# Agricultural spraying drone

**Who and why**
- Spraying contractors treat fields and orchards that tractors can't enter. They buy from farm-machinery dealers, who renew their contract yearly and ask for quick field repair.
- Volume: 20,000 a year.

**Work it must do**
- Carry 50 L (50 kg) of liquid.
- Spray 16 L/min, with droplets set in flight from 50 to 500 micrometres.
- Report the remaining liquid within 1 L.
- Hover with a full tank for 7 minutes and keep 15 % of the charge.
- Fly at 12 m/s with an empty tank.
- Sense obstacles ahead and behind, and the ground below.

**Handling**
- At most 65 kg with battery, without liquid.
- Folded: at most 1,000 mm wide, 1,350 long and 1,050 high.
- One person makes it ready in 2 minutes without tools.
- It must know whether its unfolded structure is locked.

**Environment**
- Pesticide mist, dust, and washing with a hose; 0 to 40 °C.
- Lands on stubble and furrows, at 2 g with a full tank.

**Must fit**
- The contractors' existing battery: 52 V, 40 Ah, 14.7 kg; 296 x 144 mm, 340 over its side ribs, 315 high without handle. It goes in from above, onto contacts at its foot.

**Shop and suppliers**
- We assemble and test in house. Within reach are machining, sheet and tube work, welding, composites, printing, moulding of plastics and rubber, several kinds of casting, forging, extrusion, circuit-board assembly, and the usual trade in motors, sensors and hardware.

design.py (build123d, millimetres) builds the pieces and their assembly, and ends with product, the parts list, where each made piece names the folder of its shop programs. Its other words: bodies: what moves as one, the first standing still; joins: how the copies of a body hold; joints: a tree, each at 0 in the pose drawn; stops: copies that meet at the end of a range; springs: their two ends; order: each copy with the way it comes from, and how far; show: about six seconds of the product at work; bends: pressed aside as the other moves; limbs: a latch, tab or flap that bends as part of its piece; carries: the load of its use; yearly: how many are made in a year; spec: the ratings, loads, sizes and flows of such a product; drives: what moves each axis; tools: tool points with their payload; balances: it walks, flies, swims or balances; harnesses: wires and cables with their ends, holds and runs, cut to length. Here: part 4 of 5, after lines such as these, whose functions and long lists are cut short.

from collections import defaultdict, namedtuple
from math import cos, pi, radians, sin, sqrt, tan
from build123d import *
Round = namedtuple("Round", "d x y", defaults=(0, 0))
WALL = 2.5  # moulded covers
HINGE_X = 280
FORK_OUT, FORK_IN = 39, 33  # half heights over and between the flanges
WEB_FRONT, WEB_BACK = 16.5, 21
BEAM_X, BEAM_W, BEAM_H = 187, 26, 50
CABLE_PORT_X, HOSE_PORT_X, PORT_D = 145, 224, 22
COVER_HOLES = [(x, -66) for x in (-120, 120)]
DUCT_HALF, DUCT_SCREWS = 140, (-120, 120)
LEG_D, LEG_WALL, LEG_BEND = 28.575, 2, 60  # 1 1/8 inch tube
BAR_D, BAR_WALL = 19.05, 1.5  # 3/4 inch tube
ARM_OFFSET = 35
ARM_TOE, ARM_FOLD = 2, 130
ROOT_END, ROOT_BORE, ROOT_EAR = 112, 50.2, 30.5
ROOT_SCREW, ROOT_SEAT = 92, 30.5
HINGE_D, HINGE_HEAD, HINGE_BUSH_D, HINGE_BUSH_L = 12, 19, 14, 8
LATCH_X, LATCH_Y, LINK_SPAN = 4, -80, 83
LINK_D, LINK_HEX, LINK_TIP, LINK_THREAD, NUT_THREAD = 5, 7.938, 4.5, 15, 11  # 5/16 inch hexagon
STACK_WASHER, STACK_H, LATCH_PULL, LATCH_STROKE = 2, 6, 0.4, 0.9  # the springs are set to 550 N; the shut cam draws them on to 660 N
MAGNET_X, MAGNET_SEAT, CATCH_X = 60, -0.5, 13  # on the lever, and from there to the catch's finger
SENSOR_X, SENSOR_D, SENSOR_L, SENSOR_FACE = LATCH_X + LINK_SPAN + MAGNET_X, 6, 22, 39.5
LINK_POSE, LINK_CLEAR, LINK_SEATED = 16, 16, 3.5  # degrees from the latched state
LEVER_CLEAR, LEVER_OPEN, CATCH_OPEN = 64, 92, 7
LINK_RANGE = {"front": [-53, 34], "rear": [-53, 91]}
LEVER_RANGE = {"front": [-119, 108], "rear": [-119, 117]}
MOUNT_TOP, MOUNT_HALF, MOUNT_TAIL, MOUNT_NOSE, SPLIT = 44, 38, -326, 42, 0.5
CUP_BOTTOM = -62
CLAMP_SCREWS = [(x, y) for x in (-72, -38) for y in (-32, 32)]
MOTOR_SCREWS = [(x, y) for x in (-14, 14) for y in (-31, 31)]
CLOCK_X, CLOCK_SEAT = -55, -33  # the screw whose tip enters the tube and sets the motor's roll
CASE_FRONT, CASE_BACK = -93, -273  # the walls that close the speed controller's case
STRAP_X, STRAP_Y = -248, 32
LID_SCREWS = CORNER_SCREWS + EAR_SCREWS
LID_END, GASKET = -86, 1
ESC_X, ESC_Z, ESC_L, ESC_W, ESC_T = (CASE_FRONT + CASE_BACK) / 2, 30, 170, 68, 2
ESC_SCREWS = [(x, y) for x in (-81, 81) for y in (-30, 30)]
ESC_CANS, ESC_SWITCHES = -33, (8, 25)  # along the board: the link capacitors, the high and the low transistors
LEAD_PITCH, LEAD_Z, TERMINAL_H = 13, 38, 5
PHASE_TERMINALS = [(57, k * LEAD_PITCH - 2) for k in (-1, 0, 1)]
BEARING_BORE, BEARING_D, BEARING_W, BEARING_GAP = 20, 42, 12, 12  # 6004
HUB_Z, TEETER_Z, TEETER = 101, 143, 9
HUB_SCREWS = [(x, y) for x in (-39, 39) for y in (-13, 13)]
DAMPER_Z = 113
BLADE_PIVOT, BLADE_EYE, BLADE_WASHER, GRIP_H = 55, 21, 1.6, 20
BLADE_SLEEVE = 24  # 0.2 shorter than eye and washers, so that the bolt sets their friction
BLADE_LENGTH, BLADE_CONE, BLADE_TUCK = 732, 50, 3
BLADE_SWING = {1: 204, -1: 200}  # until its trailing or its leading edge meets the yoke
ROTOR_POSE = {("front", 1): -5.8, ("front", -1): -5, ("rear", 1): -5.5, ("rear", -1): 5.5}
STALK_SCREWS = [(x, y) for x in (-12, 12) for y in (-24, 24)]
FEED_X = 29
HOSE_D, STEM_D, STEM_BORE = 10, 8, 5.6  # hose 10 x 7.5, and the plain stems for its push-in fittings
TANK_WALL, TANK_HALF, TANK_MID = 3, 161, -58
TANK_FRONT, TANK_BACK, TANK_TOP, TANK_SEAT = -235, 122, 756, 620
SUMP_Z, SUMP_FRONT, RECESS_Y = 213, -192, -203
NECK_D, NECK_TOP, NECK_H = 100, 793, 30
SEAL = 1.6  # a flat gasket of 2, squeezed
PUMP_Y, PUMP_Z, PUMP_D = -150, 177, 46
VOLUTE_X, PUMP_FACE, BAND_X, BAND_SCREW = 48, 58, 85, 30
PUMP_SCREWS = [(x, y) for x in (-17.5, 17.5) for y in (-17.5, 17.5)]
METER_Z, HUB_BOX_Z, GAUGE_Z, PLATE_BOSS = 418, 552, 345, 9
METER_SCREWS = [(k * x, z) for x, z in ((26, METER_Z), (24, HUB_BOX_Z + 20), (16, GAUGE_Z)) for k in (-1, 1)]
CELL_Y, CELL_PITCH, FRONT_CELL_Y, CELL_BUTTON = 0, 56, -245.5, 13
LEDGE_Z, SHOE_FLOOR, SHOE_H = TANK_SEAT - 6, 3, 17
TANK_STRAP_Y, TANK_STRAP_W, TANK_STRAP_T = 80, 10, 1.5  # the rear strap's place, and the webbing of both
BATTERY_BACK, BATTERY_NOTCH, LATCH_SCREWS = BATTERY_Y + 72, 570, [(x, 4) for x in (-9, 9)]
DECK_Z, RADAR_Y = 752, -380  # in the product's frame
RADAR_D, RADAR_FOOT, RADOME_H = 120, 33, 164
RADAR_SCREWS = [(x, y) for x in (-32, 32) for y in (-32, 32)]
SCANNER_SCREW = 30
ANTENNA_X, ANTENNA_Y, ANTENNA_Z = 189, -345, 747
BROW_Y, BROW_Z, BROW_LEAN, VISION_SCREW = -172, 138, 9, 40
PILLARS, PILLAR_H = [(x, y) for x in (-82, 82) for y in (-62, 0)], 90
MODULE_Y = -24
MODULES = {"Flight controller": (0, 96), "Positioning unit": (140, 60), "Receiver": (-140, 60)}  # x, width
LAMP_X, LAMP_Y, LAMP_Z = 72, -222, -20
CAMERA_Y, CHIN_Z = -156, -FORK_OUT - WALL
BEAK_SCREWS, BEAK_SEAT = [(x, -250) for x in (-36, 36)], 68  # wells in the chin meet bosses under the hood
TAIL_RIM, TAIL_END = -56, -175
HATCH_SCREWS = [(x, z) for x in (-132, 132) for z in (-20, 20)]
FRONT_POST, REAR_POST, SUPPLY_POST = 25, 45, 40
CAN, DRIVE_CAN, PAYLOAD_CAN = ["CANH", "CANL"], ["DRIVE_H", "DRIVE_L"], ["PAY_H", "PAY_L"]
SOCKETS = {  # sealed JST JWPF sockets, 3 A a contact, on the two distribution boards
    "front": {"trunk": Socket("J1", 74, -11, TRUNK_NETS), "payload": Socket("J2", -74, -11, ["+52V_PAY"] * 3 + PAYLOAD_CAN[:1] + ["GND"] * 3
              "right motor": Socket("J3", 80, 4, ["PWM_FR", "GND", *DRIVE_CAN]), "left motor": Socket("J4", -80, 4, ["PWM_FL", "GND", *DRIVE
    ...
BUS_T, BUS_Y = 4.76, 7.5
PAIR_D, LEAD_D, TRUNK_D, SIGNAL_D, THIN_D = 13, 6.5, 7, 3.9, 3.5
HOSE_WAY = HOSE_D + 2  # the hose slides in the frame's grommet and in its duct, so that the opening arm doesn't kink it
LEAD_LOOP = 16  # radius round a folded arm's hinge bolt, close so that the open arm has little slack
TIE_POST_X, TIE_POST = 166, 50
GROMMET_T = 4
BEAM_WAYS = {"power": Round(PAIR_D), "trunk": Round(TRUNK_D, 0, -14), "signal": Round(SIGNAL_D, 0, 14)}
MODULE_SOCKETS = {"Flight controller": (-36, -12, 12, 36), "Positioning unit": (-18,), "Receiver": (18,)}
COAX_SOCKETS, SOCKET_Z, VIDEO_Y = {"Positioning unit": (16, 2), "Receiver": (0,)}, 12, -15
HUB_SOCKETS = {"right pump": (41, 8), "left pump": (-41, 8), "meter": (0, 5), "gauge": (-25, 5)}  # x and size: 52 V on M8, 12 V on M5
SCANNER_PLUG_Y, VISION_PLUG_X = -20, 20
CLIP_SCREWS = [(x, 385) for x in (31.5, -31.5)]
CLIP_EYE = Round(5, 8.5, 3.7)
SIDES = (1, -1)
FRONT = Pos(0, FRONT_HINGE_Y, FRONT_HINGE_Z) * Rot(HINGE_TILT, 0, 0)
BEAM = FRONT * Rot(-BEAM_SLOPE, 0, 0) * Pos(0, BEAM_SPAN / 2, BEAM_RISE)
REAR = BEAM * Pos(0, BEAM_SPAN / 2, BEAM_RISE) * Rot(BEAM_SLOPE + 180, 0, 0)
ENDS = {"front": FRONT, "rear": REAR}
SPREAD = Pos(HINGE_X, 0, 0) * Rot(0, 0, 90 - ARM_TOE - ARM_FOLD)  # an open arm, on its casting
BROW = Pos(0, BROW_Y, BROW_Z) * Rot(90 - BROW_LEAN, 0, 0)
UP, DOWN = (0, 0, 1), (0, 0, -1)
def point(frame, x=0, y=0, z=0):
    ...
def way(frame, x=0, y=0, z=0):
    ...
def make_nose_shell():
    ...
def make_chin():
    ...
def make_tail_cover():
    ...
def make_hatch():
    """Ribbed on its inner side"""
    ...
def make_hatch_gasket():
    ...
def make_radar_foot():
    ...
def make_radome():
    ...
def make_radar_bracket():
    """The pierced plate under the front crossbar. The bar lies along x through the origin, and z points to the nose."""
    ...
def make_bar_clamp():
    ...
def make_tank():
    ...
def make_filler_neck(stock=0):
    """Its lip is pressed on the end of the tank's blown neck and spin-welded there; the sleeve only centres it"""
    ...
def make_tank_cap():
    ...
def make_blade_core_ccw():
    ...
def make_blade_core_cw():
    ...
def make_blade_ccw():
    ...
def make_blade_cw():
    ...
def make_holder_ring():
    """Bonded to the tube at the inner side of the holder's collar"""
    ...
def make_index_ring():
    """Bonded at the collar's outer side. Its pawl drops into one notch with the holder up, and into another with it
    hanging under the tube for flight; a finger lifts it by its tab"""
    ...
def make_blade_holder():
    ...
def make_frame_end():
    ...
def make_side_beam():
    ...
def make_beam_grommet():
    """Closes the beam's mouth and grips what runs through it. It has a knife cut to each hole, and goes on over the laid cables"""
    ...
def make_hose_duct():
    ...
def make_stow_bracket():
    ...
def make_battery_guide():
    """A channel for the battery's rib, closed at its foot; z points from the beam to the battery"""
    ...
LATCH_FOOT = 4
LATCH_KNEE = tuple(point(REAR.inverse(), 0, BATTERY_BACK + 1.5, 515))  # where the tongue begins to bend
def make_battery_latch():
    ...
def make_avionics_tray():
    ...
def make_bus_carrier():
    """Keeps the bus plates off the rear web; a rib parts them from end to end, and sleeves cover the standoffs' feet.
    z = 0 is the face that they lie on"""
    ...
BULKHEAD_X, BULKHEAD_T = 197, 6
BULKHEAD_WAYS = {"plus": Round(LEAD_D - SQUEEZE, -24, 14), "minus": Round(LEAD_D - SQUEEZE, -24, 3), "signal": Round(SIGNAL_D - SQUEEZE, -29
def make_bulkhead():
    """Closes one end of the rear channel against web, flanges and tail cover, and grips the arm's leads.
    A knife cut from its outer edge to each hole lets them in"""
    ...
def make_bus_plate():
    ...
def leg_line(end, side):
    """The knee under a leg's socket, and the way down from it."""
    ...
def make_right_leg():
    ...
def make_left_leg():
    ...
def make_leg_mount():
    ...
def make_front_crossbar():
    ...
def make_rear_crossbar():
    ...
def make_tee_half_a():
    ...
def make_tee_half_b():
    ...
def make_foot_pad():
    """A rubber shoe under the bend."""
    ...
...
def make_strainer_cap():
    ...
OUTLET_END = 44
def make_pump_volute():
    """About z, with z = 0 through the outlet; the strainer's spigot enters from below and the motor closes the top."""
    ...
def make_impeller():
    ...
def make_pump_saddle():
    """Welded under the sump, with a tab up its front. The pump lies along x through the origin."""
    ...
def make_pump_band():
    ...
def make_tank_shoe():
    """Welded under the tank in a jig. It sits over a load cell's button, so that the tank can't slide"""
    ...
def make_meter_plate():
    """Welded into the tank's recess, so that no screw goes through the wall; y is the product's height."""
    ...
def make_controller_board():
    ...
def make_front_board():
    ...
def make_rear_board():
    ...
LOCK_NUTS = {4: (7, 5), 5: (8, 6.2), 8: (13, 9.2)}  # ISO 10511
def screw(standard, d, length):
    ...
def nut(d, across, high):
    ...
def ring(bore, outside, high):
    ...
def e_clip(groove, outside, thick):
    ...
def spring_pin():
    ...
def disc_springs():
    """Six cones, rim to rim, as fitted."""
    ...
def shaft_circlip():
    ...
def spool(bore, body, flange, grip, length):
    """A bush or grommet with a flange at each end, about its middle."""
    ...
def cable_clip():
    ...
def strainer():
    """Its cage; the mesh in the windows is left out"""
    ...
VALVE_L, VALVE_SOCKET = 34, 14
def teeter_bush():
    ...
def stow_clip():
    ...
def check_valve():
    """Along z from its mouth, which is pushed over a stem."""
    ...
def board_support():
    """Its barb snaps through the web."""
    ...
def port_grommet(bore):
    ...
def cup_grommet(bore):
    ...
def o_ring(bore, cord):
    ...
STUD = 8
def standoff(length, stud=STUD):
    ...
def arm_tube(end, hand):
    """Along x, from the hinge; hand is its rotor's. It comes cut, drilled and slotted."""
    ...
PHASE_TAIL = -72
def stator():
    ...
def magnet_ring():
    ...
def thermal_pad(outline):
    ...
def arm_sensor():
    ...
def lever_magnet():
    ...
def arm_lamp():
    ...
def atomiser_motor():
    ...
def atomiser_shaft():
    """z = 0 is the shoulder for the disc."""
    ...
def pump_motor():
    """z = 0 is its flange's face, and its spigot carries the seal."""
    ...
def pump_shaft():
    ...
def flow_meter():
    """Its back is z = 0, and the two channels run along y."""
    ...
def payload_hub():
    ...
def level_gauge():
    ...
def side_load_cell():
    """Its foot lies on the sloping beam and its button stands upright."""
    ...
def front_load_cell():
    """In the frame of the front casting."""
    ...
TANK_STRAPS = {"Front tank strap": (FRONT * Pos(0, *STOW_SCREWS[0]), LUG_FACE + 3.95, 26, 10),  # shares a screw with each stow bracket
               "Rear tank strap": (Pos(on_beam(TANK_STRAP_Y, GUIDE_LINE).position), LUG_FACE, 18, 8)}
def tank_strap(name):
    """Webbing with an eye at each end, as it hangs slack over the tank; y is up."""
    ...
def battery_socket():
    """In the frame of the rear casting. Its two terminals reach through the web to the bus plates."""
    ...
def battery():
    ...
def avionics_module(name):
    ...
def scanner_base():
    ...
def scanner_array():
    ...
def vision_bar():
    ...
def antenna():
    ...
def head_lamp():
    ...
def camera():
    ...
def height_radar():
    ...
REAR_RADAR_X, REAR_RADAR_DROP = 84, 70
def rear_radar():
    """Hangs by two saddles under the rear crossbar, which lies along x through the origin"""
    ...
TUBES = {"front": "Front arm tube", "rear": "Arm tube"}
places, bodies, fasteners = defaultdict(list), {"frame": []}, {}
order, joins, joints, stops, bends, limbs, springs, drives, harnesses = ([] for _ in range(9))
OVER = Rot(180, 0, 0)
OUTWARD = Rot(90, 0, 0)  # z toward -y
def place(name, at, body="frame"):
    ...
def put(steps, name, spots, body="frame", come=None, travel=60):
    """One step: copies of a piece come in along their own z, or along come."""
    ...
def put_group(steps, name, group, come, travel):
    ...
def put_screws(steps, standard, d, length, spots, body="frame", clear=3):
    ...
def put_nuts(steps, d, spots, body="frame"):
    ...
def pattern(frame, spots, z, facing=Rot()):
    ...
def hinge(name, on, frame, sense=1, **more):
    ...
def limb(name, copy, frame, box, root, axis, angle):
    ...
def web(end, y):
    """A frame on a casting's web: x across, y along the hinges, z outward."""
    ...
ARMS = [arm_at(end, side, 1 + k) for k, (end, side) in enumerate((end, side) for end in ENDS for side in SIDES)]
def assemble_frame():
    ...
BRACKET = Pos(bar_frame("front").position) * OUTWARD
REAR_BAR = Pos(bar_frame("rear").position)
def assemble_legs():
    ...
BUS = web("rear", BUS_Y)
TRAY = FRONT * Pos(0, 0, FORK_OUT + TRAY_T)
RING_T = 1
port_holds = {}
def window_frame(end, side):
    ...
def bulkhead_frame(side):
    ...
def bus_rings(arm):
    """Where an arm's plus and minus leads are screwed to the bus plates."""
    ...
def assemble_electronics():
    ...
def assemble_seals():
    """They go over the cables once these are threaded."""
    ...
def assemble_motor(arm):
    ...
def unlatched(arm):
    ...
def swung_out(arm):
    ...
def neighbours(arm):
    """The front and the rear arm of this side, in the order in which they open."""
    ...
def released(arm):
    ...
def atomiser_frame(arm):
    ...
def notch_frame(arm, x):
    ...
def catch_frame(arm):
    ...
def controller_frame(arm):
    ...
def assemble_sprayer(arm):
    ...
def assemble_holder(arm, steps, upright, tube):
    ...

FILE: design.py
def assemble_arm(arm):
    steps, head, body = [], arm.head, arm.name + " arm"
    above, below, outward = way(head, z=1), way(head, z=-1), way(head, x=1)
    upright = arm.root * Pos(0, -ARM_OFFSET, 0) * Rot(90 - 90 * arm.up, 0, 0)
    root = put(steps, "Arm root", arm.root, body)
    joins.extend([put(steps, "Hinge bush", arm.root * turned * Pos(0, 0, ROOT_EAR - HINGE_BUSH_L), body, travel=20), root, "press"] for turned in (Rot(), OVER))
    tube = put(steps, TUBES[arm.end] + (" ccw" if arm.sense > 0 else " cw"), upright, body, outward, 100)
    for turned in (Rot(), OVER):
        put_screws(steps, "ISO7380", 5, 8, upright * turned * Pos(ROOT_SCREW, 0, ROOT_SEAT), body)
    catch, sensor = (put(steps, name, catch_frame(arm), body, travel=40) for name in ("Lever catch", "Arm sensor"))
    joins.extend([[tube, root, "glue"], [catch, tube, "glue"], [sensor, catch, "glue"]])
    limb(arm.name + " catch", catch, catch_frame(arm), [(CATCH_X - 6, 2, CATCH_ROOT), (CATCH_X + 6, 10, CATCH_TOP + 1)], (CATCH_X, CATCH_SIDE + 1.2, CATCH_ROOT), (-1, 0, 0), CATCH_OPEN)
    if arm.end == "front":
        assemble_holder(arm, steps, upright, tube)
    drive = []
    mount = put(drive, "Motor mount", head, body)
    put_group(drive, arm.name + " motor", assemble_motor(arm), above, 60)
    put_screws(drive, "ISO4762", 5, 16, pattern(head, MOTOR_SCREWS, MOUNT_TOP - 5, OVER), body)
    for name, x in (("Phase grommet", CASE_FRONT), ("Lead grommet", CASE_BACK)):
        joins.append([put(drive, name, notch_frame(arm, x), body, above, 14), mount, "glue"])
    put_group(steps, arm.name + " drive", drive, above, 60)
    clamp = put(steps, "Mount clamp", head, body, below)
    put_screws(steps, "ISO7380", 5, 10, head * Pos(CLOCK_X, 0, CLOCK_SEAT) * OVER, body)
    put_screws(steps, "ISO4762", 5, 16, pattern(head, CLAMP_SCREWS, -SPLIT - CLAMP_EAR, OVER), body)
    strap = put(steps, "Mount strap", head * Pos(STRAP_X, 0, 0), body, below)
    put_screws(steps, "ISO4762", 4, 16, pattern(head, [(STRAP_X, k * STRAP_Y) for k in SIDES], -SPLIT - 4, OVER), body)
    joins.extend([copy, tube, "clamp"] for copy in (mount, clamp, strap))
    put(steps, "Outlet grommet", head * Pos(0, 0, CUP_BOTTOM + 1.5), body, below)
    if arm.end == "front":
        put(steps, "Arm lamp", head * Pos(0, 0, CUP_BOTTOM), body, below)
    else:
        put(steps, "Cup grommet", head * Pos(FEED_X, 0, CUP_BOTTOM + 1.5), body, below)
        put_group(steps, arm.name + " sprayer", assemble_sprayer(arm), below, 40)
    for at in pattern(head, STALK_SCREWS, CUP_BOTTOM - 4, OVER):
        put_screws(steps, "ISO4762", 3, 10, at, body)
    joins.append([put(steps, "Thermal pad", head * Pos(0, 0, ESC_Z - GASKET), body), mount, "glue"])  # self-adhesive, like the strips
    put(steps, "Controller board", controller_frame(arm), body, above, 80)
    put_screws(steps, "ISO7380", 3, 8, pattern(controller_frame(arm), ESC_SCREWS, ESC_T), body)
    put(steps, "Controller gasket", head * Pos(0, 0, MOUNT_TOP), body)
    lid = []
    sink = put(lid, "Controller lid", head * Pos(0, 0, MOUNT_TOP + GASKET), body)
    strips = put(lid, "Thermal strip", [head * Pos(x - ESC_SWITCHES[0], 0, TRANSISTOR_TOP) for x in ESC_SWITCHES], body, below)
    joins.extend([strip, sink, "glue"] for strip in strips)
    put_group(steps, arm.name + " lid", lid, above, 80)
    put_screws(steps, "ISO4762", 3, 10, pattern(head, LID_SCREWS, MOUNT_TOP + GASKET + LID_T), body)
    propeller, spin = assemble_propeller(arm)
    put(steps, "Cooling cover", spin, arm.name + " rotor")
    through_holder = [above * 3.5, way(spin, x=1) * 175, above * 100]
    steps += [{"group": arm.name + " propeller", "steps": propeller}, {"put": [f"@{arm.name} propeller"], "path": through_holder}]
    put_screws(steps, "ISO4762", 5, 16, pattern(spin, HUB_SCREWS, HUB_Z + YOKE_FOOT), arm.name + " rotor")

    put_group(order, body, steps, (arm.side, 0, 0), 200)
    erect = Rot(90 - 90 * arm.up, 0, 0)
    pivot = arm.root * erect
    put(order, "Hinge washer", [pivot * Pos(0, 0, ROOT_EAR), pivot * Pos(0, 0, -FORK_IN)], come=way(pivot, x=-1))
    put(order, "Hinge bolt", pivot * Pos(0, 0, FORK_OUT), travel=90)
    put(order, "Wide washer", pivot * OVER * Pos(0, 0, FORK_OUT), travel=20)
    put_screws(order, "ISO7380", 6, 12, pivot * OVER * Pos(0, 0, FORK_OUT + 1.6))
    put_screws(order, "ISO7380", 5, 8, pattern(BUS, bus_rings(arm), BUS_T + RING_T))
    casting, jaw = f"Frame end-{1 + (arm.end == 'rear')}", f"Stow clip-{2 - arm.side + (arm.end == 'rear')}"
    first = swung_out(neighbours(arm)[0]) if arm.end == "rear" else {}
    # The clip holds the arm folded; open, the latch pulls it onto its stop
    hinge(body, "frame", arm.root, -1, range=[0, ARM_FOLD], after={**first, **unlatched(arm)}, holds_by=[jaw, tube])
    stops.append({"joint": body, "at": ARM_FOLD, "between": [root, casting]})
    bends.append([jaw, tube])
    assemble_latch(arm, casting)


def assemble_latch(arm, casting):
    link, pull, lever = arm.name + " link", arm.name + " pull", arm.name + " lever"
    latch = arm.corner * SPREAD * Pos(LATCH_X, LATCH_Y, 0) * Rot(0, 0, LINK_POSE)
    erect, behind = latch * Rot(90 - 90 * arm.up, 0, 0), latch * Rot(0, -90, 0) * Pos(0, 0, LINK_SHOULDER)
    wave = put(order, "Wave washer", erect * Pos(0, 0, FORK_OUT), link)
    post = put(order, "Latch post", erect * Pos(0, 0, FORK_OUT + WAVE_GAP), link, travel=95)
    clip = erect * Pos(0, 0, -FORK_OUT - 1.1) * Rot(0, 0, 180)
    joins.append([put(order, "Post clip", clip, link, way(clip, x=-1), 30), post, "snap"])
    rod = put(order, "Latch link", latch * Rot(0, 90, 0), pull, travel=40)
    washer, stack = place("Latch washer", behind, link), place("Latch spring", behind * Pos(0, 0, STACK_WASHER), link)
    order.extend({"put": [copy], "path": [way(behind, z=1) * travel, way(latch, y=-1) * 70]} for copy, travel in ((washer, 17), (stack, 17 - STACK_WASHER)))
    put_nuts(order, LINK_D, behind * Pos(0, 0, STACK_WASHER + STACK_H), pull)
    handle, eye = [], latch * Pos(LINK_SPAN, 0, 0)
    cam = put(handle, "Latch lever", eye, lever)
    joins.append([put(handle, "Lever magnet", eye * Pos(MAGNET_X, MAGNET_SEAT, 0) * Rot(-90, 0, 0), lever, travel=20), cam, "glue"])
    pin = put(handle, "Lever pin", eye, pull)
    put_group(order, lever, handle, way(latch, x=1), 40)
    hinge(link, "frame", latch, -1, range=LINK_RANGE[arm.end], holds_by=[wave, casting])
    joints.append({"name": pull, "type": "slide", "on": link, "moves": pull, "at": latch.position, "axis": way(latch, x=1), "range": [0, LATCH_STROKE]})
    stops.append({"joint": pull, "at": 0, "between": [rod, post]})
    springs.append({"copy": stack, "from": [link, point(behind, z=STACK_WASHER)], "to": [pull, point(behind, z=STACK_WASHER + STACK_H)]})
    hinge(lever, pull, eye, -1, range=LEVER_RANGE[arm.end], holds_by=[pin, cam])


def assemble_propeller(arm):
    rotor, teeter = arm.name + " rotor", arm.name + " teeter"
    spin = arm.head * Rot(0, 0, ROTOR_POSE[arm.end, arm.side])
    centre, above = spin * Pos(0, 0, TEETER_Z), way(spin, z=1)
    pivots = [(0, k * BLADE_PIVOT) for k in SIDES]
    axle = centre * Rot(0, 90, 0)
    bar = []
    grip = put(bar, "Blade grip", centre * OVER, teeter)
    put(bar, "Teeter bush", [axle * turned * Pos(0, 0, 22.5) for turned in (Rot(), OVER)], teeter, above)
    washers = put(bar, "Blade washer", pattern(centre, pivots, -BLADE_EYE / 2 - BLADE_WASHER), teeter)
    for k, letter, washer in zip(SIDES, "ab", washers):
        name, eye = f"{arm.name} blade {letter}", centre * Pos(0, k * BLADE_PIVOT, 0) * Rot(0, 0, 180 + k * BLADE_TUCK)
        copy, insert = (place(f"{piece} {'ccw' if arm.sense > 0 else 'cw'}", eye, name) for piece in ("Blade", "Blade core"))
        put_group(bar, name, [{"put": [insert]}, {"put": [copy], "from": above, "travel": 80}], way(spin, y=k), 120)
        joins.append([copy, insert, "overmould"])
        hinge(name, teeter, eye, -k, range=[0, BLADE_SWING[k * arm.sense]], after=released(arm), holds_by=[washer, copy])
    put(bar, "Blade bush", pattern(centre, pivots, -BLADE_EYE / 2 - BLADE_WASHER), teeter)
    put(bar, "Blade washer", pattern(centre, pivots, BLADE_EYE / 2), teeter)
    put(bar, "Blade grip", centre, teeter)
    put_screws(bar, "ISO7380", 8, 50, pattern(centre, pivots, GRIP_SEAT), teeter)
    put_nuts(bar, 8, pattern(centre * OVER, pivots, GRIP_SEAT), teeter)
    steps = []
    yoke = put(steps, "Hub yoke", spin, rotor)
    damper = put(steps, "Teeter damper", spin * Pos(0, 0, DAMPER_Z), rotor)
    put_group(steps, teeter, bar, above, 60)
    pin = put(steps, "Teeter pin", axle * Pos(0, 0, 31), rotor, travel=80)
    clip = axle * Pos(0, 0, -32)
    joins.extend([[damper, yoke, "glue"], [put(steps, "Teeter clip", clip, rotor, way(clip, x=-1), 30), pin, "snap"]])
    bends.append([damper, grip])
    hinge(teeter, rotor, axle, range=[-TEETER, TEETER], after=released(arm), holds_by=[damper, grip])
    stops.extend({"joint": teeter, "at": k * TEETER, "between": [grip, yoke]} for k in SIDES)
    return steps, spin


PUMPS = Pos(0, PUMP_Y, PUMP_Z)
PLATE = Pos(0, RECESS_Y, 0) * OUTWARD


def assemble_tank():
    steps = []
    tank = put(steps, "Tank", Pos())
    welded = [put(steps, "Strainer housing", PUMPS, come=DOWN), put(steps, "Meter plate", PLATE), put(steps, "Filler neck", Pos(0, TANK_MID, NECK_TOP))]
    welded += put(steps, "Pump saddle", [PUMPS * Pos(k * BAND_X, 0, 0) for k in SIDES], come=DOWN)
    shoes = put(steps, "Tank shoe", [*(Pos(k * BEAM_X, CELL_Y, LEDGE_Z) for k in SIDES), Pos(0, FRONT_CELL_Y, TANK_SEAT)], come=DOWN)
    joins.extend([copy, tank, "weld"] for copy in welded + shoes)
    seat = PUMPS * Pos(0, 0, STRAINER_LOW - SEAL)
    put(steps, "Strainer", seat, come=DOWN, travel=80)
    put(steps, "Strainer seal", seat, come=DOWN)
    put(steps, "Strainer cap", seat * OVER)
    for k in SIDES:
        name, pump = ("right" if k > 0 else "left") + " impeller", []
        at = PUMPS * Pos(k * VOLUTE_X, 0, 0) * Rot(0, 90 * k, 0)
        face = at * Pos(0, 0, PUMP_FACE - VOLUTE_X)
        put(steps, "Spigot seal", at * Pos(0, 0, 30.5 - VOLUTE_X), travel=12)
        motor = [place("Pump motor", face), place("Pump shaft", face, name)]
        pump.append({"put": motor})
        put(pump, "Pump seal", face * Pos(0, 0, -2.6), come=(-k, 0, 0))
        put(pump, "Impeller", at, name, (-k, 0, 0))
        joins.append([put(pump, "Impeller clip", face * Pos(0, 0, -16.1), name, way(face, x=-1), 30), motor[1], "snap"])
        volute = put(pump, "Pump volute", at, come=(-k, 0, 0))
        put_screws(pump, "TAPPING", 2.9, 13, pattern(face, PUMP_SCREWS, 3))
        steps += [{"group": name, "steps": pump}, {"put": ["@" + name], "path": [(10 * k, 0, 0), (0, 0, -70)]}]
        valve = put(steps, "Check valve", PUMPS * Pos(k * VOLUTE_X, VALVE_SOCKET - OUTLET_END, 0) * OUTWARD)  # a full tank presses on it with 0.06 bar
        joins.append([valve, volute, "press"])  # its push-in collet grips the stem
        band = put(steps, "Pump band", PUMPS * Pos(k * BAND_X, 0, 0), come=DOWN)
        put_screws(steps, "TAPPING", 3.5, 13, pattern(PUMPS, [(k * BAND_X, i * BAND_SCREW) for i in SIDES], -SPLIT - 3.5, OVER))
        joins.append([band, motor[0], "clamp"])
        hinge(name, "frame", at)
        drives.append({"joint": name, "by": motor, "rated": 0.12, "peak": 0.25, "speed": 9000 * 6, "brake": False})
    for name, z in (("Flow meter", METER_Z), ("Payload hub", HUB_BOX_Z), ("Level gauge", GAUGE_Z)):
        put(steps, name, PLATE * Pos(0, z, PLATE_BOSS))
    put_screws(steps, "TAPPING", 2.9, 9.5, pattern(PLATE, METER_SCREWS, PLATE_BOSS + 3))
    put(steps, "Cable clip", [PLATE * Pos(x, z, PLATE_BOSS) * Rot(0, 0, 180 * (x < 0)) for x, z in CLIP_SCREWS])
    put_screws(steps, "TAPPING", 2.9, 9.5, pattern(PLATE, CLIP_SCREWS, PLATE_BOSS + 2.4))
    put(steps, "Cap seal", Pos(0, TANK_MID, NECK_TOP))
    cap = put(steps, "Tank cap", Pos(0, TANK_MID, NECK_TOP + SEAL))
    joins.append([put(steps, "Cap vent", Pos(0, TANK_MID, NECK_TOP + SEAL + 1.5)), cap, "snap"])
    put_group(order, "tank", steps, UP, 650)
    for name, (at, x, _, length) in TANK_STRAPS.items():
        put(order, name, at * OUTWARD, come=UP)
        for k in SIDES:
            put_screws(order, "ISO7380", 4, length, at * Pos(k * (x + TANK_STRAP_T), 0, 0) * Rot(0, 90 * k, 0))
    joins.extend([shoe, cell, "rests"] for shoe, cell in zip(shoes, ("Side load cell-1", "Side load cell-2", "Front load cell-1")))


RADAR = Pos(0, RADAR_Y, DECK_Z)
CHIN_FLOOR = 0.3  # the chin's skin lies this far inside the nose's


def assemble_covers():
    chin = []
    put(chin, "Chin", FRONT)
    put(chin, "Camera", FRONT * Pos(0, CAMERA_Y, CHIN_Z + CHIN_FLOOR), come=way(FRONT, z=-1))
    put_screws(chin, "ISO7380", 3, 8, pattern(FRONT, [(k * 24, CAMERA_Y) for k in SIDES], CHIN_Z + CHIN_FLOOR + WALL))
    lamps = [(k * LAMP_X, LAMP_Y) for k in SIDES]
    put(chin, "Head lamp", pattern(FRONT, lamps, LAMP_Z + CHIN_FLOOR), come=way(FRONT, z=-1))
    put(chin, "Lamp nut", pattern(FRONT, lamps, LAMP_Z + CHIN_FLOOR + WALL))
    put_group(order, "chin", chin, way(FRONT, z=-1), 60)
    put_screws(order, "ISO7380", 4, 8, pattern(FRONT, COVER_HOLES, CHIN_Z, OVER))
    radar = []
    foot = put(radar, "Radar foot", RADAR)
    scanner = [place("Scanner base", RADAR * Pos(0, 0, 7)), place("Scanner array", RADAR * Pos(0, 0, 7), "radar scan")]
    radar.append({"put": scanner, "from": UP, "travel": 60})
    put_screws(radar, "ISO7380", 3, 8, pattern(RADAR, [(k * SCANNER_SCREW, 0) for k in SIDES], 4, OVER))
    joins.append([put(radar, "Radome", RADAR * Pos(0, 0, RADAR_FOOT), travel=180), foot, "weld"])
    hinge("radar scan", "frame", RADAR)
    drives.append({"joint": "radar scan", "by": scanner, "rated": 0.03, "peak": 0.08, "speed": 900 * 6, "brake": False})
    nose = []
    put(nose, "Nose shell", FRONT)
    put_group(nose, "radar", radar, UP, 40)
    put_screws(nose, "TAPPING", 3.5, 13, pattern(RADAR, RADAR_SCREWS, -WALL, OVER))
    put(nose, "Vision bar", FRONT * BROW)
    bolts = [(k * VISION_SCREW, 0) for k in SIDES]
    put_screws(nose, "ISO7380", 4, 25, pattern(FRONT * BROW, bolts, 13))
    put_nuts(nose, 4, pattern(FRONT * BROW, bolts, -WALL, OVER))
    masts = [(k * ANTENNA_X, ANTENNA_Y) for k in SIDES]
    put(nose, "Antenna", pattern(Pos(), masts, ANTENNA_Z))
    put(nose, "Antenna nut", pattern(Pos(), masts, ANTENNA_Z - WALL, OVER), travel=20)
    put_group(order, "nose", nose, way(FRONT, z=1), 150)
    put_screws(order, "ISO7380", 4, 10, pattern(TRAY, PILLARS, PILLAR_H + WALL))
    put_screws(order, "TAPPING", 3.5, 13, pattern(FRONT, BEAK_SCREWS, BEAK_SEAT - WALL, OVER), clear=BEAK_SEAT - LAMP_Z)
    put(order, "Tail cover", REAR, come=way(REAR, y=-1))
    for turned in (Rot(), Rot(0, 180, 0)):
        put_screws(order, "ISO7380", 4, 8, pattern(REAR * turned, COVER_HOLES, FORK_OUT + WALL + 0.15))
    hatch = web("rear", TAIL_END)
    put(order, "Hatch gasket", hatch)
    put(order, "Hatch", hatch * Pos(0, 0, GASKET))
    put_screws(order, "TAPPING", 3.5, 13, pattern(hatch, HATCH_SCREWS, GASKET + WALL))


assemble_frame()
assemble_legs()
assemble_electronics()
assemble_tank()
for arm in ARMS:
    assemble_arm(arm)
assemble_seals()
assemble_covers()
limb("battery latch", put(order, "Battery latch", REAR, come=UP), REAR, [(-17, 0, -150), (17, 60, LATCH_KNEE[2])], LATCH_KNEE, (-1, 0, 0), 4)
put_screws(order, "ISO7380", 4, 10, pattern(REAR, LATCH_SCREWS, -FORK_OUT - LATCH_FOOT, OVER))
joins.append([put(order, "Battery", Pos(), travel=400), "Battery latch-1", "snap"])
joins.extend(["Battery-1", f"Battery guide-{k}", "rests"] for k in (1, 2))


# ---------------------------------------------------------------- wires, cables and hoses

HAND = {1: "right", -1: "left"}
SIGNAL = "4x0.14 twisted pair cable", SIGNAL_D
TRUNK = "8x0.22 twisted pair cable", TRUNK_D
OUTLET = "3x1.3 silicone cable", TRUNK_D
COAX = "coax RG316", 2.5
HOSE = "black PU spray hose", HOSE_D
CORE_COLOURS = {"GND": "black", "LAMPS": "black", **{net: colour for bus in (CAN, DRIVE_CAN, PAYLOAD_CAN) for net, colour in zip(bus, ("yellow", "green"))}}
# free lengths from end to hold to end; the left side's are the same
CUT = {
    "front right power": [96, 115, 604, 724, 18.2], "rear right plus": [86, 622, 18.2], "rear right minus": [90, 622, 18.2], "phases": [21, 22.2],
    "front right throttle": [115, 718, 23], "rear right throttle": [160, 622, 23], "front right sensor": [435, 23], "rear right sensor": [375, 23],
    "front right light": [10, 185], "rear right atomiser": [10, 185, 160], "rear right hose": [1715, 119],
    "right pump": [124, 258], "right pump hose": [245], "flow meter": [65], "level gauge": [195], "front payload": [160, 192],
    "rear trunk": [240, 604, 220], "rear motors": [240, 604, 235], "rear right load cell": [200, 335], "rear battery": [180, 110], "rear radar": [185, 210, 195],
    "front flight controller": [150], "front throttles": [150], "positioning unit": [130], "receiver": [130], "front load cell": [230],
    "front radar": [170, 235, 125, 92, 100], "front camera": [165], "video": [245], "front right lamp": [230], "aerial 1": [205], "aerial 2": [440],
    "front scanner": [250], "front vision": [255],
}


def socket(end, name, **more):
    return {"board": f"{end.capitalize()} board-1", "ref": SOCKETS[end][name].ref, "keyed": "labels, and housings of different colours", **more}


def outlet(copy, by, frame, at, out, **more):
    return {"on": copy, "by": by, "at": point(frame, *at), "out": way(frame, *out), **more}


def gripped(copy, frame, hole, thick, **more):
    return {"by": copy, "at": point(frame, hole.x, hole.y, thick / 2), "along": way(frame, z=1), **more}


def in_window(end, side, use):
    grommet = next(f"Beam grommet-{arm.number}" for arm in ARMS if (arm.end, arm.side) == (end, side))
    return gripped(grommet, window_frame(end, side), BEAM_WAYS[use], GROMMET_T, after=grommet)


def tied(copy, frame, at, along, **more):
    return {"tie": copy, "at": point(frame, *at), "along": way(frame, *along), **more}


def tied_to_leg(end, z):
    knee, down = leg_line(end, 1)
    inner = down.cross(down.cross(Vector(1, 0, 0))).normalized()
    return {"tie": "Right leg-1", "at": knee + down * ((z - knee.Z) / down.Z) + inner * (LEG_D / 2 + SIGNAL_D / 2 + 0.1), "along": down}


def led(frame, side, *spots):
    """Where the fitter leads a run; given for the right side."""
    return [point(frame, side * x, y, z) for x, y, z in spots]


def laid(name, route, lengths=None):
    """The holds of a route, and its run."""
    lengths = iter(lengths or CUT[name.replace("left", "right")])
    holds, run = {}, ["from", next(lengths)]
    for item in route:
        if isinstance(item, dict):
            hold = f"h{len(holds) + 1}"
            holds[hold] = item
            run += [hold, next(lengths)]
        else:
            run.append(item)
    return holds, run + ["to"]


def cable(name, after, kind, start, route, finish, nets=(), amps=0.1, lengths=None):
    """One cable or hose between two ends; the cores of a supply share its current."""
    holds, run = laid(name, route, lengths)
    cores = [[net, str(pin), str(pin), CORE_COLOURS.get(net, "red" if net[0] == "+" else "white"),
              round(amps / nets.count(net), 2) if net[0] == "+" or net == "GND" else 0.05] for pin, net in enumerate(nets, 1)]
    harnesses.append({"name": name, "after": after, "ends": {"from": start, "to": finish}, "holds": holds, "runs": [run],
                      "cables": [{"kind": kind[0], "d": kind[1], "from": "from", "to": "to", **({"cores": cores} if cores else {})}]})


def from_board(end, use, after, route, finish, amps=0.1, kind=SIGNAL, **more):
    cable(f"{end} {use}", after, kind, socket(end, use, **more), route, finish, SOCKETS[end][use].nets, amps)


def round_hinge(arm, radius, z):
    """A loop round the hinge bolt and on into the tube."""
    loop = [(HINGE_X + radius * cos(radians(a)), radius * sin(radians(a)), z) for a in (-105, -60, -15)]
    return led(ENDS[arm.end], arm.side, *loop) + [point(arm.root, x, -max(radius, 23), arm.side * z) for x in (40, 180, 340)]


def wire_arm(arm):
    n, side, hand, casting, head = arm.number, arm.side, HAND[arm.side], ENDS[arm.end], arm.head
    board, hung = f"Controller board-{n}", {"after": f"Hinge bolt-{n}"}
    in_case = {use: gripped(f"{name} grommet-{n}", notch_frame(arm, x), hole, GROMMET_T)
               for name, x, ways in (("Lead", CASE_BACK, LEAD_WAYS), ("Phase", CASE_FRONT, PHASE_WAYS)) for use, hole in ways.items()}

    def up_the_well(use):
        y = LEAD_WAYS[use].x
        return [*led(head, 1, (-350, 0.6 * y, 6), (-305, 0.7 * y, 23)), in_case[use]]

    def terminal(ref, out):
        return {"board": board, "ref": ref, "by": "ring M5", "out": way(head, x=out), "after": board}

    def lead(name, after, start, route, finish, net, colour, amps, lengths=None):
        holds, run = laid(name, route, lengths)
        harnesses.append({"name": name, "after": after, "ends": {"from": start, "to": finish}, "holds": holds, "runs": [run],
                          "wires": [[net, "from.1", "to.1", "10 mm2 silicone " + colour, amps]]})

    poles = list(enumerate((("plus", "+BAT", "red", 13), ("minus", "GND", "black", 5))))
    rings = [outlet(f"Bus plate-{k + 1}", "ring M5", BUS, (*at, BUS_T), (side, 0, 0), row=way(BUS, z=1), **hung) for k, at in enumerate(bus_rings(arm))]
    if arm.end == "front":
        post = tied(f"Tie post-{n}", casting, (side * TIE_POST_X, -29, -5.6), (1, 0, 0), **hung)
        legs = [led(REAR, side, (145, -5, 22), (175, -9, 15)), led(REAR, side, (145, -3, -22), (176, -10, -12), (186, -8, 0))]
        *inboard, in_beam, across, in_box = CUT["front right power"]
        ends, holds, wires = {}, {"fork": in_window("rear", side, "power"), "window": in_window("front", side, "power")}, []
        runs = [["fork", in_beam, *led(BEAM, side, *[(BEAM_X, y, 0) for y in (240, 0, -240)]), "window"]]
        for k, (pole, net, colour, z) in poles:
            *well, holds[pole + " seal"] = up_the_well(pole)
            ends.update({pole: rings[k], pole + " lug": terminal(f"J{k + 1}", -1)})
            route = [*led(casting, side, (205, -18, z), (240, -23, z)), *round_hinge(arm, LEAD_LOOP, z), *well]
            runs += [[pole, inboard[k], *legs[k], "fork"], ["window", across, *route, pole + " seal", in_box, pole + " lug"]]
            wires.append([net, pole + ".1", pole + " lug.1", "10 mm2 silicone " + colour, 59])
        harnesses.append({"name": arm.name + " power", "after": f"Mount strap-{n}", "ends": ends, "holds": holds, "runs": runs, "wires": wires})
    else:
        walled = {use: gripped(f"Bulkhead-{n - 2}", bulkhead_frame(side), hole, BULKHEAD_T, after=f"Bulkhead-{n - 2}") for use, hole in BULKHEAD_WAYS.items()}
        post = walled["signal"]
        for k, (pole, net, colour, z) in poles:
            route = [walled[pole], *led(casting, side, (235, -22, z)), *round_hinge(arm, LEAD_LOOP, z), *up_the_well(pole)]
            lead(f"{arm.name} {pole}", f"Mount strap-{n}", rings[k], route, terminal(f"J{k + 1}", -1), net, colour, 67)

    for k, (phase, (_, y)) in enumerate(zip("UVW", PHASE_TERMINALS)):
        tail = outlet(f"Stator-{n}", "lead", head, (PHASE_TAIL, y, LEAD_Z), (-1, 0, 0))
        lead(f"{arm.name} phase {phase}", board, tail, [in_case[phase]], terminal(f"J{k + 3}", 1), phase, "black", 66, CUT["phases"])

    reach = -52 if arm.end == "front" else -78
    cable(arm.name + " throttle", f"Mount strap-{n}", SIGNAL, socket(arm.end, hand + " motor", **hung),
          [*led(casting, side, (110, reach, -2)), post, *round_hinge(arm, LEAD_LOOP, -10), *up_the_well("signal")], {"board": board, "ref": "J6", "after": board, "fitted_in_place": True},
          [SOCKETS[arm.end][hand + " motor"].nets[0] + ">PWM", "GND", *DRIVE_CAN], 0.05)
    sensor = outlet(f"Arm sensor-{n}", "lead", catch_frame(arm), (SENSOR_D / 2, 0, SENSOR_FACE - SENSOR_L + 2), (1, 0, 0))
    cable(arm.name + " sensor", f"Mount strap-{n}", ("3x0.14 cable", THIN_D), sensor, [*led(catch_frame(arm), 1, (50, 0, 19), (150, 0, 17)), *up_the_well("sensor")],
          {"board": board, "ref": "J7", "after": board, "fitted_in_place": True}, ["+3V3_ARM", "GND", "LOCKED"], 0.01)

    down_tub = [in_case["outlet"], *led(head, 1, (-62, 24, 29), (-26, 13, 30), (2, 2, 2))]
    plug, nets = {"board": board, "ref": "J8", "after": board, "fitted_in_place": True}, ["+52V_OUT", "GND", "COMMAND"]
    if arm.end == "front":
        lamp = outlet(f"Arm lamp-{n}", "lead", head, (0, 0, CUP_BOTTOM - 1.5), UP)
        cable(arm.name + " light", lamp["on"], OUTLET, plug, down_tub, lamp, nets)
        return
    motor = outlet(f"Atomiser motor-{n - 2}", "lead", atomiser_frame(arm), (0, 0, -DECK_T), UP)
    cup = head * Pos(0, 0, CUP_BOTTOM)
    cable(arm.name + " atomiser", f"@{arm.name} sprayer", OUTLET, plug, [*down_tub, gripped(f"Outlet grommet-{n}", cup, Round(TRUNK_D), 3)], motor, nets, 9.6)
    route = [*led(Pos(), side, (24, -238, 500), (85, -248, 532), (150, -238, 552), (185, -188, 557)),
             *led(BEAM, side, *[(BEAM_X, y, -BEAM_H / 2 - 12) for y in (-DUCT_HALF, 0, DUCT_HALF)]),
             *led(REAR, side, (196, 138, 0), (221, 84, 5), (HOSE_PORT_X, 35, 0), (HOSE_PORT_X, 10, 0)), *round_hinge(arm, 33, -8),
             *led(head, 1, (-330, 10, -10), (-100, 13, -2), (-30, 10, -5), (14, 8, -19)), gripped(f"Cup grommet-{n - 2}", cup, Round(HOSE_D, FEED_X), 3)]
    cable(arm.name + " hose", f"@{arm.name} sprayer", HOSE, outlet("Flow meter-1", "fitting", PLATE, (side * 11, METER_Z + 38, PLATE_BOSS + 11), (0, 1, 0), **hung),
          route, outlet(f"Drip valve-{n - 2}", "fitting", atomiser_frame(arm), (FEED_X, 0, STEM_H - VALVE_SOCKET + VALVE_L), UP))


def wire_tank():
    def at_hub(use):
        x, size = HUB_SOCKETS[use]
        return outlet("Payload hub-1", f"M{size} 4", PLATE, (x, HUB_BOX_Z - 15, PLATE_BOSS + 10), (0, -1, 0), keyed="coloured rings")

    for k, side in enumerate(SIDES, 1):
        clip = {"by": f"Cable clip-{k}", "at": point(places["Cable clip"][k - 1], CLIP_EYE.x, 0, CLIP_EYE.y), "along": UP}
        lead = outlet(f"Pump motor-{k}", "lead", PUMPS, (side * (PUMP_FACE + 59), -24.5, 0), (0, -1, 0))
        cable(HAND[side] + " pump", clip["by"], ("4x0.34 twisted pair cable", 5), at_hub(HAND[side] + " pump"),
              [clip, *led(Pos(), side, (50, -216, 300), (105, -212, 205))], lead, ["+52V_PUMP", "GND", *PAYLOAD_CAN], 2.3)
        cable(HAND[side] + " pump hose", "Level gauge-1", HOSE, outlet(f"Check valve-{k}", "fitting", PUMPS, (side * VOLUTE_X, VALVE_SOCKET - VALVE_L - OUTLET_END, 0), (0, -1, 0)),
              led(Pos(), side, (42, -262, 210), (20, -244, 295)), outlet("Flow meter-1", "fitting", PLATE, (side * 11, METER_Z - 46, PLATE_BOSS + 11), (0, -1, 0)))
    sensing = ["+12V_HUB", "GND", *PAYLOAD_CAN]
    cable("flow meter", "Level gauge-1", SIGNAL, at_hub("meter"), [], outlet("Flow meter-1", "lead", PLATE, (0, METER_Z + 33, PLATE_BOSS + 4), (0, 1, 0)), sensing)
    cable("level gauge", "Level gauge-1", SIGNAL, at_hub("gauge"), led(Pos(), -1, (30, -224, 440), (43, -227, 390), (43, -223, 358)),
          outlet("Level gauge-1", "lead", PLATE, (-22, GAUGE_Z, PLATE_BOSS + 1.5), (-1, 0, 0)), sensing)
    inlet = outlet("Payload hub-1", "M17 8", PLATE, (-12, HUB_BOX_Z, PLATE_BOSS + 20), UP, exit=(-1, 0, 0))
    from_board("front", "payload", "@tank", [*led(FRONT, -1, (110, -58, -12), (143, -20, -4)), port_holds["payload"], *led(Pos(), -1, (138, -246, 592))],
               inlet, 4.6, TRUNK, fitted_in_place=True)


def wire_tail():
    for use, side, amps, kind in (("trunk", 1, 6, TRUNK), ("motors", -1, 0.05, ("6x0.22 twisted pair cable", TRUNK_D))):
        route = [*led(REAR, side, (110, -96, 21), (180, -44, 24)), in_window("rear", side, "trunk"), *led(BEAM, side, *[(BEAM_X, y, -14) for y in (240, 0, -240)]),
                 in_window("front", side, "trunk"), *led(FRONT, side, (176, -46, -14), (115, -72, SOCKETS["front"][use].y))]
        from_board("rear", use, "Receiver-1", route, socket("front", use, fitted_in_place=True), amps, kind)
    for k, side in enumerate(SIDES, 1):
        cell = places["Side load cell"][k - 1]
        route = [*led(REAR, side, (110, -72, -10), (178, -40, 18)), in_window("rear", side, "signal"), point(BEAM, side * BEAM_X, 240, 14), point(cell, 0, 40, -14)]
        from_board("rear", HAND[side] + " load cell", "Receiver-1", route, outlet(f"Side load cell-{k}", "lead", cell, (0, 0, 0), DOWN), fitted_in_place=True)
    route = [*led(REAR, -1, (95, -78, -22), (143, -25, -10)), port_holds["battery"], *led(REAR, -1, (125, 36, 0))]
    from_board("rear", "battery", "Receiver-1", route, outlet("Battery socket-1", "lead", REAR, (-50, 34, 0), (-1, 0, 0)), 0.05, fitted_in_place=True)
    route = [*led(REAR, 1, (95, -78, -22), (143, -25, -10)), port_holds["rear radar"], *led(REAR, 1, (158, 40, 30), (190, 30, 95)),
             tied_to_leg("rear", 310), *led(REAR_BAR, 1, (205, -28, 0), (170, -12, -60))]
    from_board("rear", "radar", "Receiver-1", route, outlet("Rear radar-1", "M8 4", REAR_BAR, (90, 0, -REAR_RADAR_DROP), (1, 0, 0)), 0.9, fitted_in_place=True)

def wire_nose():
    def at_module(name, x, by="M8 4"):
        return outlet(name + "-1", by, TRAY, (MODULES[name][0] + x, MODULE_Y - 32, SOCKET_Z), (0, -1, 0), row=(1, 0, 0), keyed="the cables' lengths")

    left, throttles, supply, right = MODULE_SOCKETS["Flight controller"]
    for use, x, ways, d, amps in (("flight controller", supply, 6, 4.5, 1.4), ("throttles", throttles, 8, 4.9, 0.05)):
        from_board("front", use, "Receiver-1", led(FRONT, 1, (x, -85, 10), (x, -112, 32)), at_module("Flight controller", x, f"M8 {ways}"), amps, (f"{ways}x0.14 twisted pair cable", d))
    for name, x, side in (("Positioning unit", right, 1), ("Receiver", left, -1)):
        cable(name.lower(), "Receiver-1", SIGNAL, at_module("Flight controller", x), led(TRAY, side, (79, -122, SOCKET_Z)),
              at_module(name, MODULE_SOCKETS[name][0]), ["+12V", "GND", f"{name[0]}_TX", f"{name[0]}_RX"], 0.5)
    video = outlet("Camera-1", "SMA", FRONT, (0, CAMERA_Y + VIDEO_Y, CHIN_Z + CHIN_FLOOR), UP)
    cable("video", "@chin", COAX, at_module("Receiver", COAX_SOCKETS["Receiver"][0], "SMA"), led(FRONT, -1, (130, -130, 45), (40, -172, 25)), video)
    route = led(FRONT, -1, (85, -48, -22), (108, -18, -17), (80, 4, -14))
    from_board("front", "load cell", "Receiver-1", route, outlet("Front load cell-1", "lead", FRONT, (0, WEB_BACK, -16), (0, -1, 0)))
    bar = [tied("Front crossbar-1", BRACKET, (x, 0, -BAR_D / 2 - SIGNAL_D / 2 - 0.1), (1, 0, 0)) for x in (160, 70)]
    route = [*led(FRONT, 1, (95, -56, -24), (143, -15, -10)), port_holds["height radar"], *led(Pos(), 1, (152, -250, 585), (192, -258, 520)), tied_to_leg("front", 430), *bar]
    from_board("front", "radar", "Receiver-1", route, outlet("Height radar-1", "M8 4", BRACKET, (0, -79, -28), (0, 1, 0)), 0.2, fitted_in_place=True)
    from_board("front", "camera", "@chin", led(FRONT, 1, (0, -75, -12), (0, -132, 12)), outlet("Camera-1", "M8 4", FRONT, (0, CAMERA_Y, CHIN_Z + CHIN_FLOOR), UP), 0.3)
    for k, side in enumerate(SIDES, 1):
        lamp = outlet(f"Head lamp-{k}", "lead", FRONT, (side * LAMP_X, LAMP_Y, LAMP_Z + CHIN_FLOOR + 10), UP)
        from_board("front", HAND[side] + " lamp", "@chin", led(FRONT, side, (42, -100, -15), (66, -200, 10)), lamp, 0.12, ("2x0.14 cable", THIN_D))
        aerial = outlet(f"Antenna-{k}", "SMA", Pos(), (side * ANTENNA_X, ANTENNA_Y, ANTENNA_Z - 11), DOWN)
        route = [(165, -118, 70), (190, -100, 62), (196, -45, 72)] if side > 0 else [(100, -118, 66), (-100, -118, 72), (-185, -70, 80)]
        cable(f"aerial {k}", "@chin", COAX, at_module("Positioning unit", COAX_SOCKETS["Positioning unit"][k - 1], "SMA"), led(FRONT, 1, *route), aerial)
    scanner = outlet("Scanner base-1", "M8 4", RADAR, (0, SCANNER_PLUG_Y, 7), DOWN, keyed="coloured rings")
    from_board("front", "scanner", "@chin", led(FRONT, 1, (-32, -85, 20), (-30, -140, 50), (-8, -102, 95)), scanner, 1.3)
    vision = outlet("Vision bar-1", "M8 4", FRONT * BROW, (VISION_PLUG_X, 0, 0), DOWN, keyed="coloured rings")
    from_board("front", "vision", "@chin", led(FRONT, 1, (32, -85, 20), (34, -140, 50), (28, -112, 108)), vision, 0.4)


for arm in ARMS:
    wire_arm(arm)
wire_tank()
wire_tail()
wire_nose()


def on_each(arms, **moves):
    return {f"{arm.name} {joint}": value for arm in arms for joint, value in moves.items()}


def copies(name, piece):
    return [at * piece for at in places[name]]


if __name__ == "__main__":
    assembly = Compound(children=[
        *copies("Frame end", make_frame_end()),  # Frame end
        *copies("Side beam", make_side_beam()),  # Side beam
        *copies("Beam pin", spring_pin()),  # Beam pin
        *copies("Cap screw M6x16", screw("ISO4762", 6, 16)),  # Cap screw M6x16
        *copies("Stow bracket", make_stow_bracket()),  # Stow bracket
        *copies("Button screw M4x8", screw("ISO7380", 4, 8)),  # Button screw M4x8
        *copies("Stow clip", stow_clip()),  # Stow clip
        *copies("Button screw M5x12", screw("ISO7380", 5, 12)),  # Button screw M5x12
        *copies("Lock nut M5", nut(5, *LOCK_NUTS[5])),  # Lock nut M5
        *copies("Battery guide", make_battery_guide()),  # Battery guide
        *copies("Button screw M4x10", screw("ISO7380", 4, 10)),  # Button screw M4x10
        *copies("Hose duct", make_hose_duct()),  # Hose duct
        *copies("Button screw M4x6", screw("ISO7380", 4, 6)),  # Button screw M4x6
        *copies("Side load cell", side_load_cell()),  # Side load cell
        *copies("Cap screw M4x10", screw("ISO4762", 4, 10)),  # Cap screw M4x10
        *copies("Front load cell", front_load_cell()),  # Front load cell
        *copies("Arm sensor", arm_sensor()),  # Arm sensor
        *copies("Button screw M3x10", screw("ISO7380", 3, 10)),  # Button screw M3x10
        *copies("Leg mount", make_leg_mount()),  # Leg mount
        *copies("Right leg", make_right_leg()),  # Right leg
        *copies("Cap screw M4x45", screw("ISO4762", 4, 45)),  # Cap screw M4x45
        *copies("Lock nut M4", nut(4, *LOCK_NUTS[4])),  # Lock nut M4
        *copies("Foot pad", make_foot_pad()),  # Foot pad
        *copies("Left leg", make_left_leg()),  # Left leg
        *copies("Front crossbar", make_front_crossbar()),  # Front crossbar
        *copies("Tee half a", make_tee_half_a()),  # Tee half a
        *copies("Tee half b", make_tee_half_b()),  # Tee half b
        *copies("Cap screw M4x35", screw("ISO4762", 4, 35)),  # Cap screw M4x35
        *copies("Rear crossbar", make_rear_crossbar()),  # Rear crossbar
        *copies("Radar bracket", make_radar_bracket()),  # Radar bracket
        *copies("Bar clamp", make_bar_clamp()),  # Bar clamp
        *copies("Tapping screw 2.9x13", screw("TAPPING", 2.9, 13)),  # Tapping screw 2.9x13
        *copies("Height radar", height_radar()),  # Height radar
        *copies("Rear radar", rear_radar()),  # Rear radar
        *copies("Beam grommet", make_beam_grommet()),  # Beam grommet
        *copies("Bulkhead", make_bulkhead()),  # Bulkhead
        *copies("Tie post", standoff(TIE_POST)),  # Tie post
        *copies("Signal grommet", port_grommet(SIGNAL_D)),  # Signal grommet
        *copies("Supply grommet", port_grommet(TRUNK_D)),  # Supply grommet
        *copies("Hose grommet", port_grommet(HOSE_WAY)),  # Hose grommet
        *copies("Battery socket", battery_socket()),  # Battery socket
        *copies("Bus carrier", make_bus_carrier()),  # Bus carrier
        *copies("Rear standoff", standoff(REAR_POST, 2 * STUD)),  # Rear standoff
        *copies("Bus plate", make_bus_plate()),  # Bus plate
        *copies("Supply post", standoff(SUPPLY_POST)),  # Supply post
        *copies("Button screw M6x12", screw("ISO7380", 6, 12)),  # Button screw M6x12
        *copies("Button screw M5x8", screw("ISO7380", 5, 8)),  # Button screw M5x8
        *copies("Front standoff", standoff(FRONT_POST)),  # Front standoff
        *copies("Board support", board_support()),  # Board support
        *copies("Rear board", make_rear_board()),  # Rear board
        *copies("Front board", make_front_board()),  # Front board
        *copies("Avionics tray", make_avionics_tray()),  # Avionics tray
        *copies("Nose pillar", standoff(PILLAR_H)),  # Nose pillar
        *copies("Flight controller", avionics_module("Flight controller")),  # Flight controller
        *copies("Positioning unit", avionics_module("Positioning unit")),  # Positioning unit
        *copies("Receiver", avionics_module("Receiver")),  # Receiver
        *copies("Cap screw M3x12", screw("ISO4762", 3, 12)),  # Cap screw M3x12
        *copies("Tank", make_tank()),  # Tank
        *copies("Strainer housing", make_strainer_housing()),  # Strainer housing
        *copies("Meter plate", make_meter_plate()),  # Meter plate
        *copies("Filler neck", make_filler_neck()),  # Filler neck
        *copies("Pump saddle", make_pump_saddle()),  # Pump saddle
        *copies("Tank shoe", make_tank_shoe()),  # Tank shoe
        *copies("Strainer", strainer()),  # Strainer
        *copies("Strainer seal", ring(32, 41.4, 2)),  # Strainer seal
        *copies("Strainer cap", make_strainer_cap()),  # Strainer cap
        *copies("Spigot seal", o_ring(21.6, 2)),  # Spigot seal
        *copies("Pump motor", pump_motor()),  # Pump motor
        *copies("Pump shaft", pump_shaft()),  # Pump shaft
        *copies("Pump seal", o_ring(36.3, 2)),  # Pump seal
        *copies("Impeller", make_impeller()),  # Impeller
        *copies("Impeller clip", e_clip(3.2, 7, 0.6)),  # Impeller clip
        *copies("Pump volute", make_pump_volute()),  # Pump volute
        *copies("Check valve", check_valve()),  # Check valve
        *copies("Pump band", make_pump_band()),  # Pump band
        *copies("Tapping screw 3.5x13", screw("TAPPING", 3.5, 13)),  # Tapping screw 3.5x13
        *copies("Flow meter", flow_meter()),  # Flow meter
        *copies("Payload hub", payload_hub()),  # Payload hub
        *copies("Level gauge", level_gauge()),  # Level gauge
        *copies("Tapping screw 2.9x9.5", screw("TAPPING", 2.9, 9.5)),  # Tapping screw 2.9x9.5
        *copies("Cable clip", cable_clip()),  # Cable clip
        *copies("Cap seal", ring(94, 106.4, 2)),  # Cap seal
        *copies("Tank cap", make_tank_cap()),  # Tank cap
        *copies("Cap vent", spool(5, 8, 9.4, 3, 6)),  # Cap vent
        *copies("Front tank strap", tank_strap("Front tank strap")),  # Front tank strap
        *copies("Rear tank strap", tank_strap("Rear tank strap")),  # Rear tank strap
        *copies("Arm root", make_arm_root()),  # Arm root
        *copies("Hinge bush", ring(HINGE_D + 0.02, HINGE_BUSH_D + 0.04, HINGE_BUSH_L)),  # Hinge bush
        *copies("Front arm tube ccw", arm_tube("front", 1)),  # Front arm tube ccw
        *copies("Front arm tube cw", arm_tube("front", -1)),  # Front arm tube cw
        *copies("Arm tube ccw", arm_tube("rear", 1)),  # Arm tube ccw
        *copies("Arm tube cw", arm_tube("rear", -1)),  # Arm tube cw
        *copies("Holder ring", make_holder_ring()),  # Holder ring
        *copies("Index ring", make_index_ring()),  # Index ring
        *copies("Blade holder", make_blade_holder()),  # Blade holder
        *copies("Cap screw M4x20", screw("ISO4762", 4, 20)),  # Cap screw M4x20
        *copies("Motor mount", make_motor_mount()),  # Motor mount
        *copies("Motor base", make_motor_base()),  # Motor base
        *copies("Bearing outer ring", ring(27.6, BEARING_D, BEARING_W)),  # Bearing outer ring
        *copies("Bearing inner ring", ring(BEARING_BORE, 27, BEARING_W)),  # Bearing inner ring
        *copies("Bearing spacer", make_bearing_spacer()),  # Bearing spacer
        *copies("Shaft spacer", make_shaft_spacer()),  # Shaft spacer
        *copies("Bearing cover", make_bearing_cover()),  # Bearing cover
        *copies("Button screw M3x8", screw("ISO7380", 3, 8)),  # Button screw M3x8
        *copies("Stator", stator()),  # Stator
        *copies("Motor bell", make_motor_bell()),  # Motor bell
        *copies("Magnet ring", magnet_ring()),  # Magnet ring
        *copies("Motor shaft", make_motor_shaft()),  # Motor shaft
        *copies("Shaft shim", ring(BEARING_BORE + 0.1, 28, SHIM)),  # Shaft shim
        *copies("Shaft circlip", shaft_circlip()),  # Shaft circlip
        *copies("Cap screw M5x16", screw("ISO4762", 5, 16)),  # Cap screw M5x16
        *copies("Phase grommet", make_phase_grommet()),  # Phase grommet
        *copies("Lead grommet", make_lead_grommet()),  # Lead grommet
        *copies("Mount clamp", make_mount_clamp()),  # Mount clamp
        *copies("Button screw M5x10", screw("ISO7380", 5, 10)),  # Button screw M5x10
        *copies("Mount strap", make_mount_strap()),  # Mount strap
        *copies("Cap screw M4x16", screw("ISO4762", 4, 16)),  # Cap screw M4x16
        *copies("Arm lamp", arm_lamp()),  # Arm lamp
        *copies("Cap screw M3x10", screw("ISO4762", 3, 10)),  # Cap screw M3x10
        *copies("Controller board", make_controller_board()),  # Controller board
        *copies("Controller gasket", make_controller_gasket()),  # Controller gasket
        *copies("Controller lid", make_controller_lid()),  # Controller lid
        *copies("Thermal pad", thermal_pad(THERMAL_PAD)),  # Thermal pad
        *copies("Thermal strip", thermal_pad(LID_RIBS[0])),  # Thermal strip
        *copies("Blade grip", make_blade_grip()),  # Blade grip
        *copies("Teeter bush", teeter_bush()),  # Teeter bush
        *copies("Blade washer", make_blade_washer()),  # Blade washer
        *copies("Blade cw", make_blade_cw()),  # Blade cw
        *copies("Blade core cw", make_blade_core_cw()),  # Blade core cw
        *copies("Blade bush", ring(8.2, 12, BLADE_SLEEVE)),  # Blade bush
        *copies("Button screw M8x50", screw("ISO7380", 8, 50)),  # Button screw M8x50
        *copies("Lock nut M8", nut(8, *LOCK_NUTS[8])),  # Lock nut M8
        *copies("Hub yoke", make_hub_yoke()),  # Hub yoke
        *copies("Teeter damper", make_teeter_damper()),  # Teeter damper
        *copies("Teeter pin", make_teeter_pin()),  # Teeter pin
        *copies("Teeter clip", e_clip(8, 16, 1)),  # Teeter clip
        *copies("Cooling cover", make_cooling_cover()),  # Cooling cover
        *copies("Hinge washer", ring(13, 24, 2.5)),  # Hinge washer
        *copies("Hinge bolt", make_hinge_bolt()),  # Hinge bolt
        *copies("Wide washer", ring(6.4, 18, 1.6)),  # Wide washer
        *copies("Wave washer", ring(13, 24, WAVE_GAP)),  # Wave washer
        *copies("Latch post", make_latch_post()),  # Latch post
        *copies("Post clip", e_clip(9, 18.5, 1.1)),  # Post clip
        *copies("Latch link", make_latch_link()),  # Latch link
        *copies("Latch washer", ring(5.3, 15, STACK_WASHER)),  # Latch washer
        *copies("Latch spring", disc_springs()),  # Latch spring
        *copies("Latch lever", make_latch_lever()),  # Latch lever
        *copies("Lever pin", make_lever_pin()),  # Lever pin
        *copies("Lever magnet", lever_magnet()),  # Lever magnet
        *copies("Lever catch", make_lever_catch()),  # Lever catch
        *copies("Blade ccw", make_blade_ccw()),  # Blade ccw
        *copies("Blade core ccw", make_blade_core_ccw()),  # Blade core ccw
        *copies("Cup grommet", cup_grommet(HOSE_D)),  # Cup grommet
        *copies("Outlet grommet", cup_grommet(TRUNK_D)),  # Outlet grommet
        *copies("Atomiser housing", make_atomiser_housing()),  # Atomiser housing
        *copies("Deck seal", o_ring(*DECK_SEAL)),  # Deck seal
        *copies("Atomiser motor", atomiser_motor()),  # Atomiser motor
        *copies("Atomiser shaft", atomiser_shaft()),  # Atomiser shaft
        *copies("Feed plate", make_feed_plate()),  # Feed plate
        *copies("Drip valve", check_valve()),  # Drip valve
        *copies("Spray disc", make_spray_disc()),  # Spray disc
        *copies("Spray stalk", make_spray_stalk()),  # Spray stalk
        *copies("Chin", make_chin()),  # Chin
        *copies("Camera", camera()),  # Camera
        *copies("Head lamp", head_lamp()),  # Head lamp
        *copies("Lamp nut", nut(8, 11, 3)),  # Lamp nut
        *copies("Radar foot", make_radar_foot()),  # Radar foot
        *copies("Scanner base", scanner_base()),  # Scanner base
        *copies("Scanner array", scanner_array()),  # Scanner array
        *copies("Radome", make_radome()),  # Radome
        *copies("Nose shell", make_nose_shell()),  # Nose shell
        *copies("Vision bar", vision_bar()),  # Vision bar
        *copies("Button screw M4x25", screw("ISO7380", 4, 25)),  # Button screw M4x25
        *copies("Antenna", antenna()),  # Antenna
        *copies("Antenna nut", nut(12, 15, 3)),  # Antenna nut
        *copies("Tail cover", make_tail_cover()),  # Tail cover
        *copies("Hatch gasket", make_hatch_gasket()),  # Hatch gasket
        *copies("Hatch", make_hatch()),  # Hatch
        *copies("Battery latch", make_battery_latch()),  # Battery latch
        *copies("Battery", battery()),  # Battery
    ])

product = {
    "name": "Agricultural spraying drone",
    "yearly": 20000,
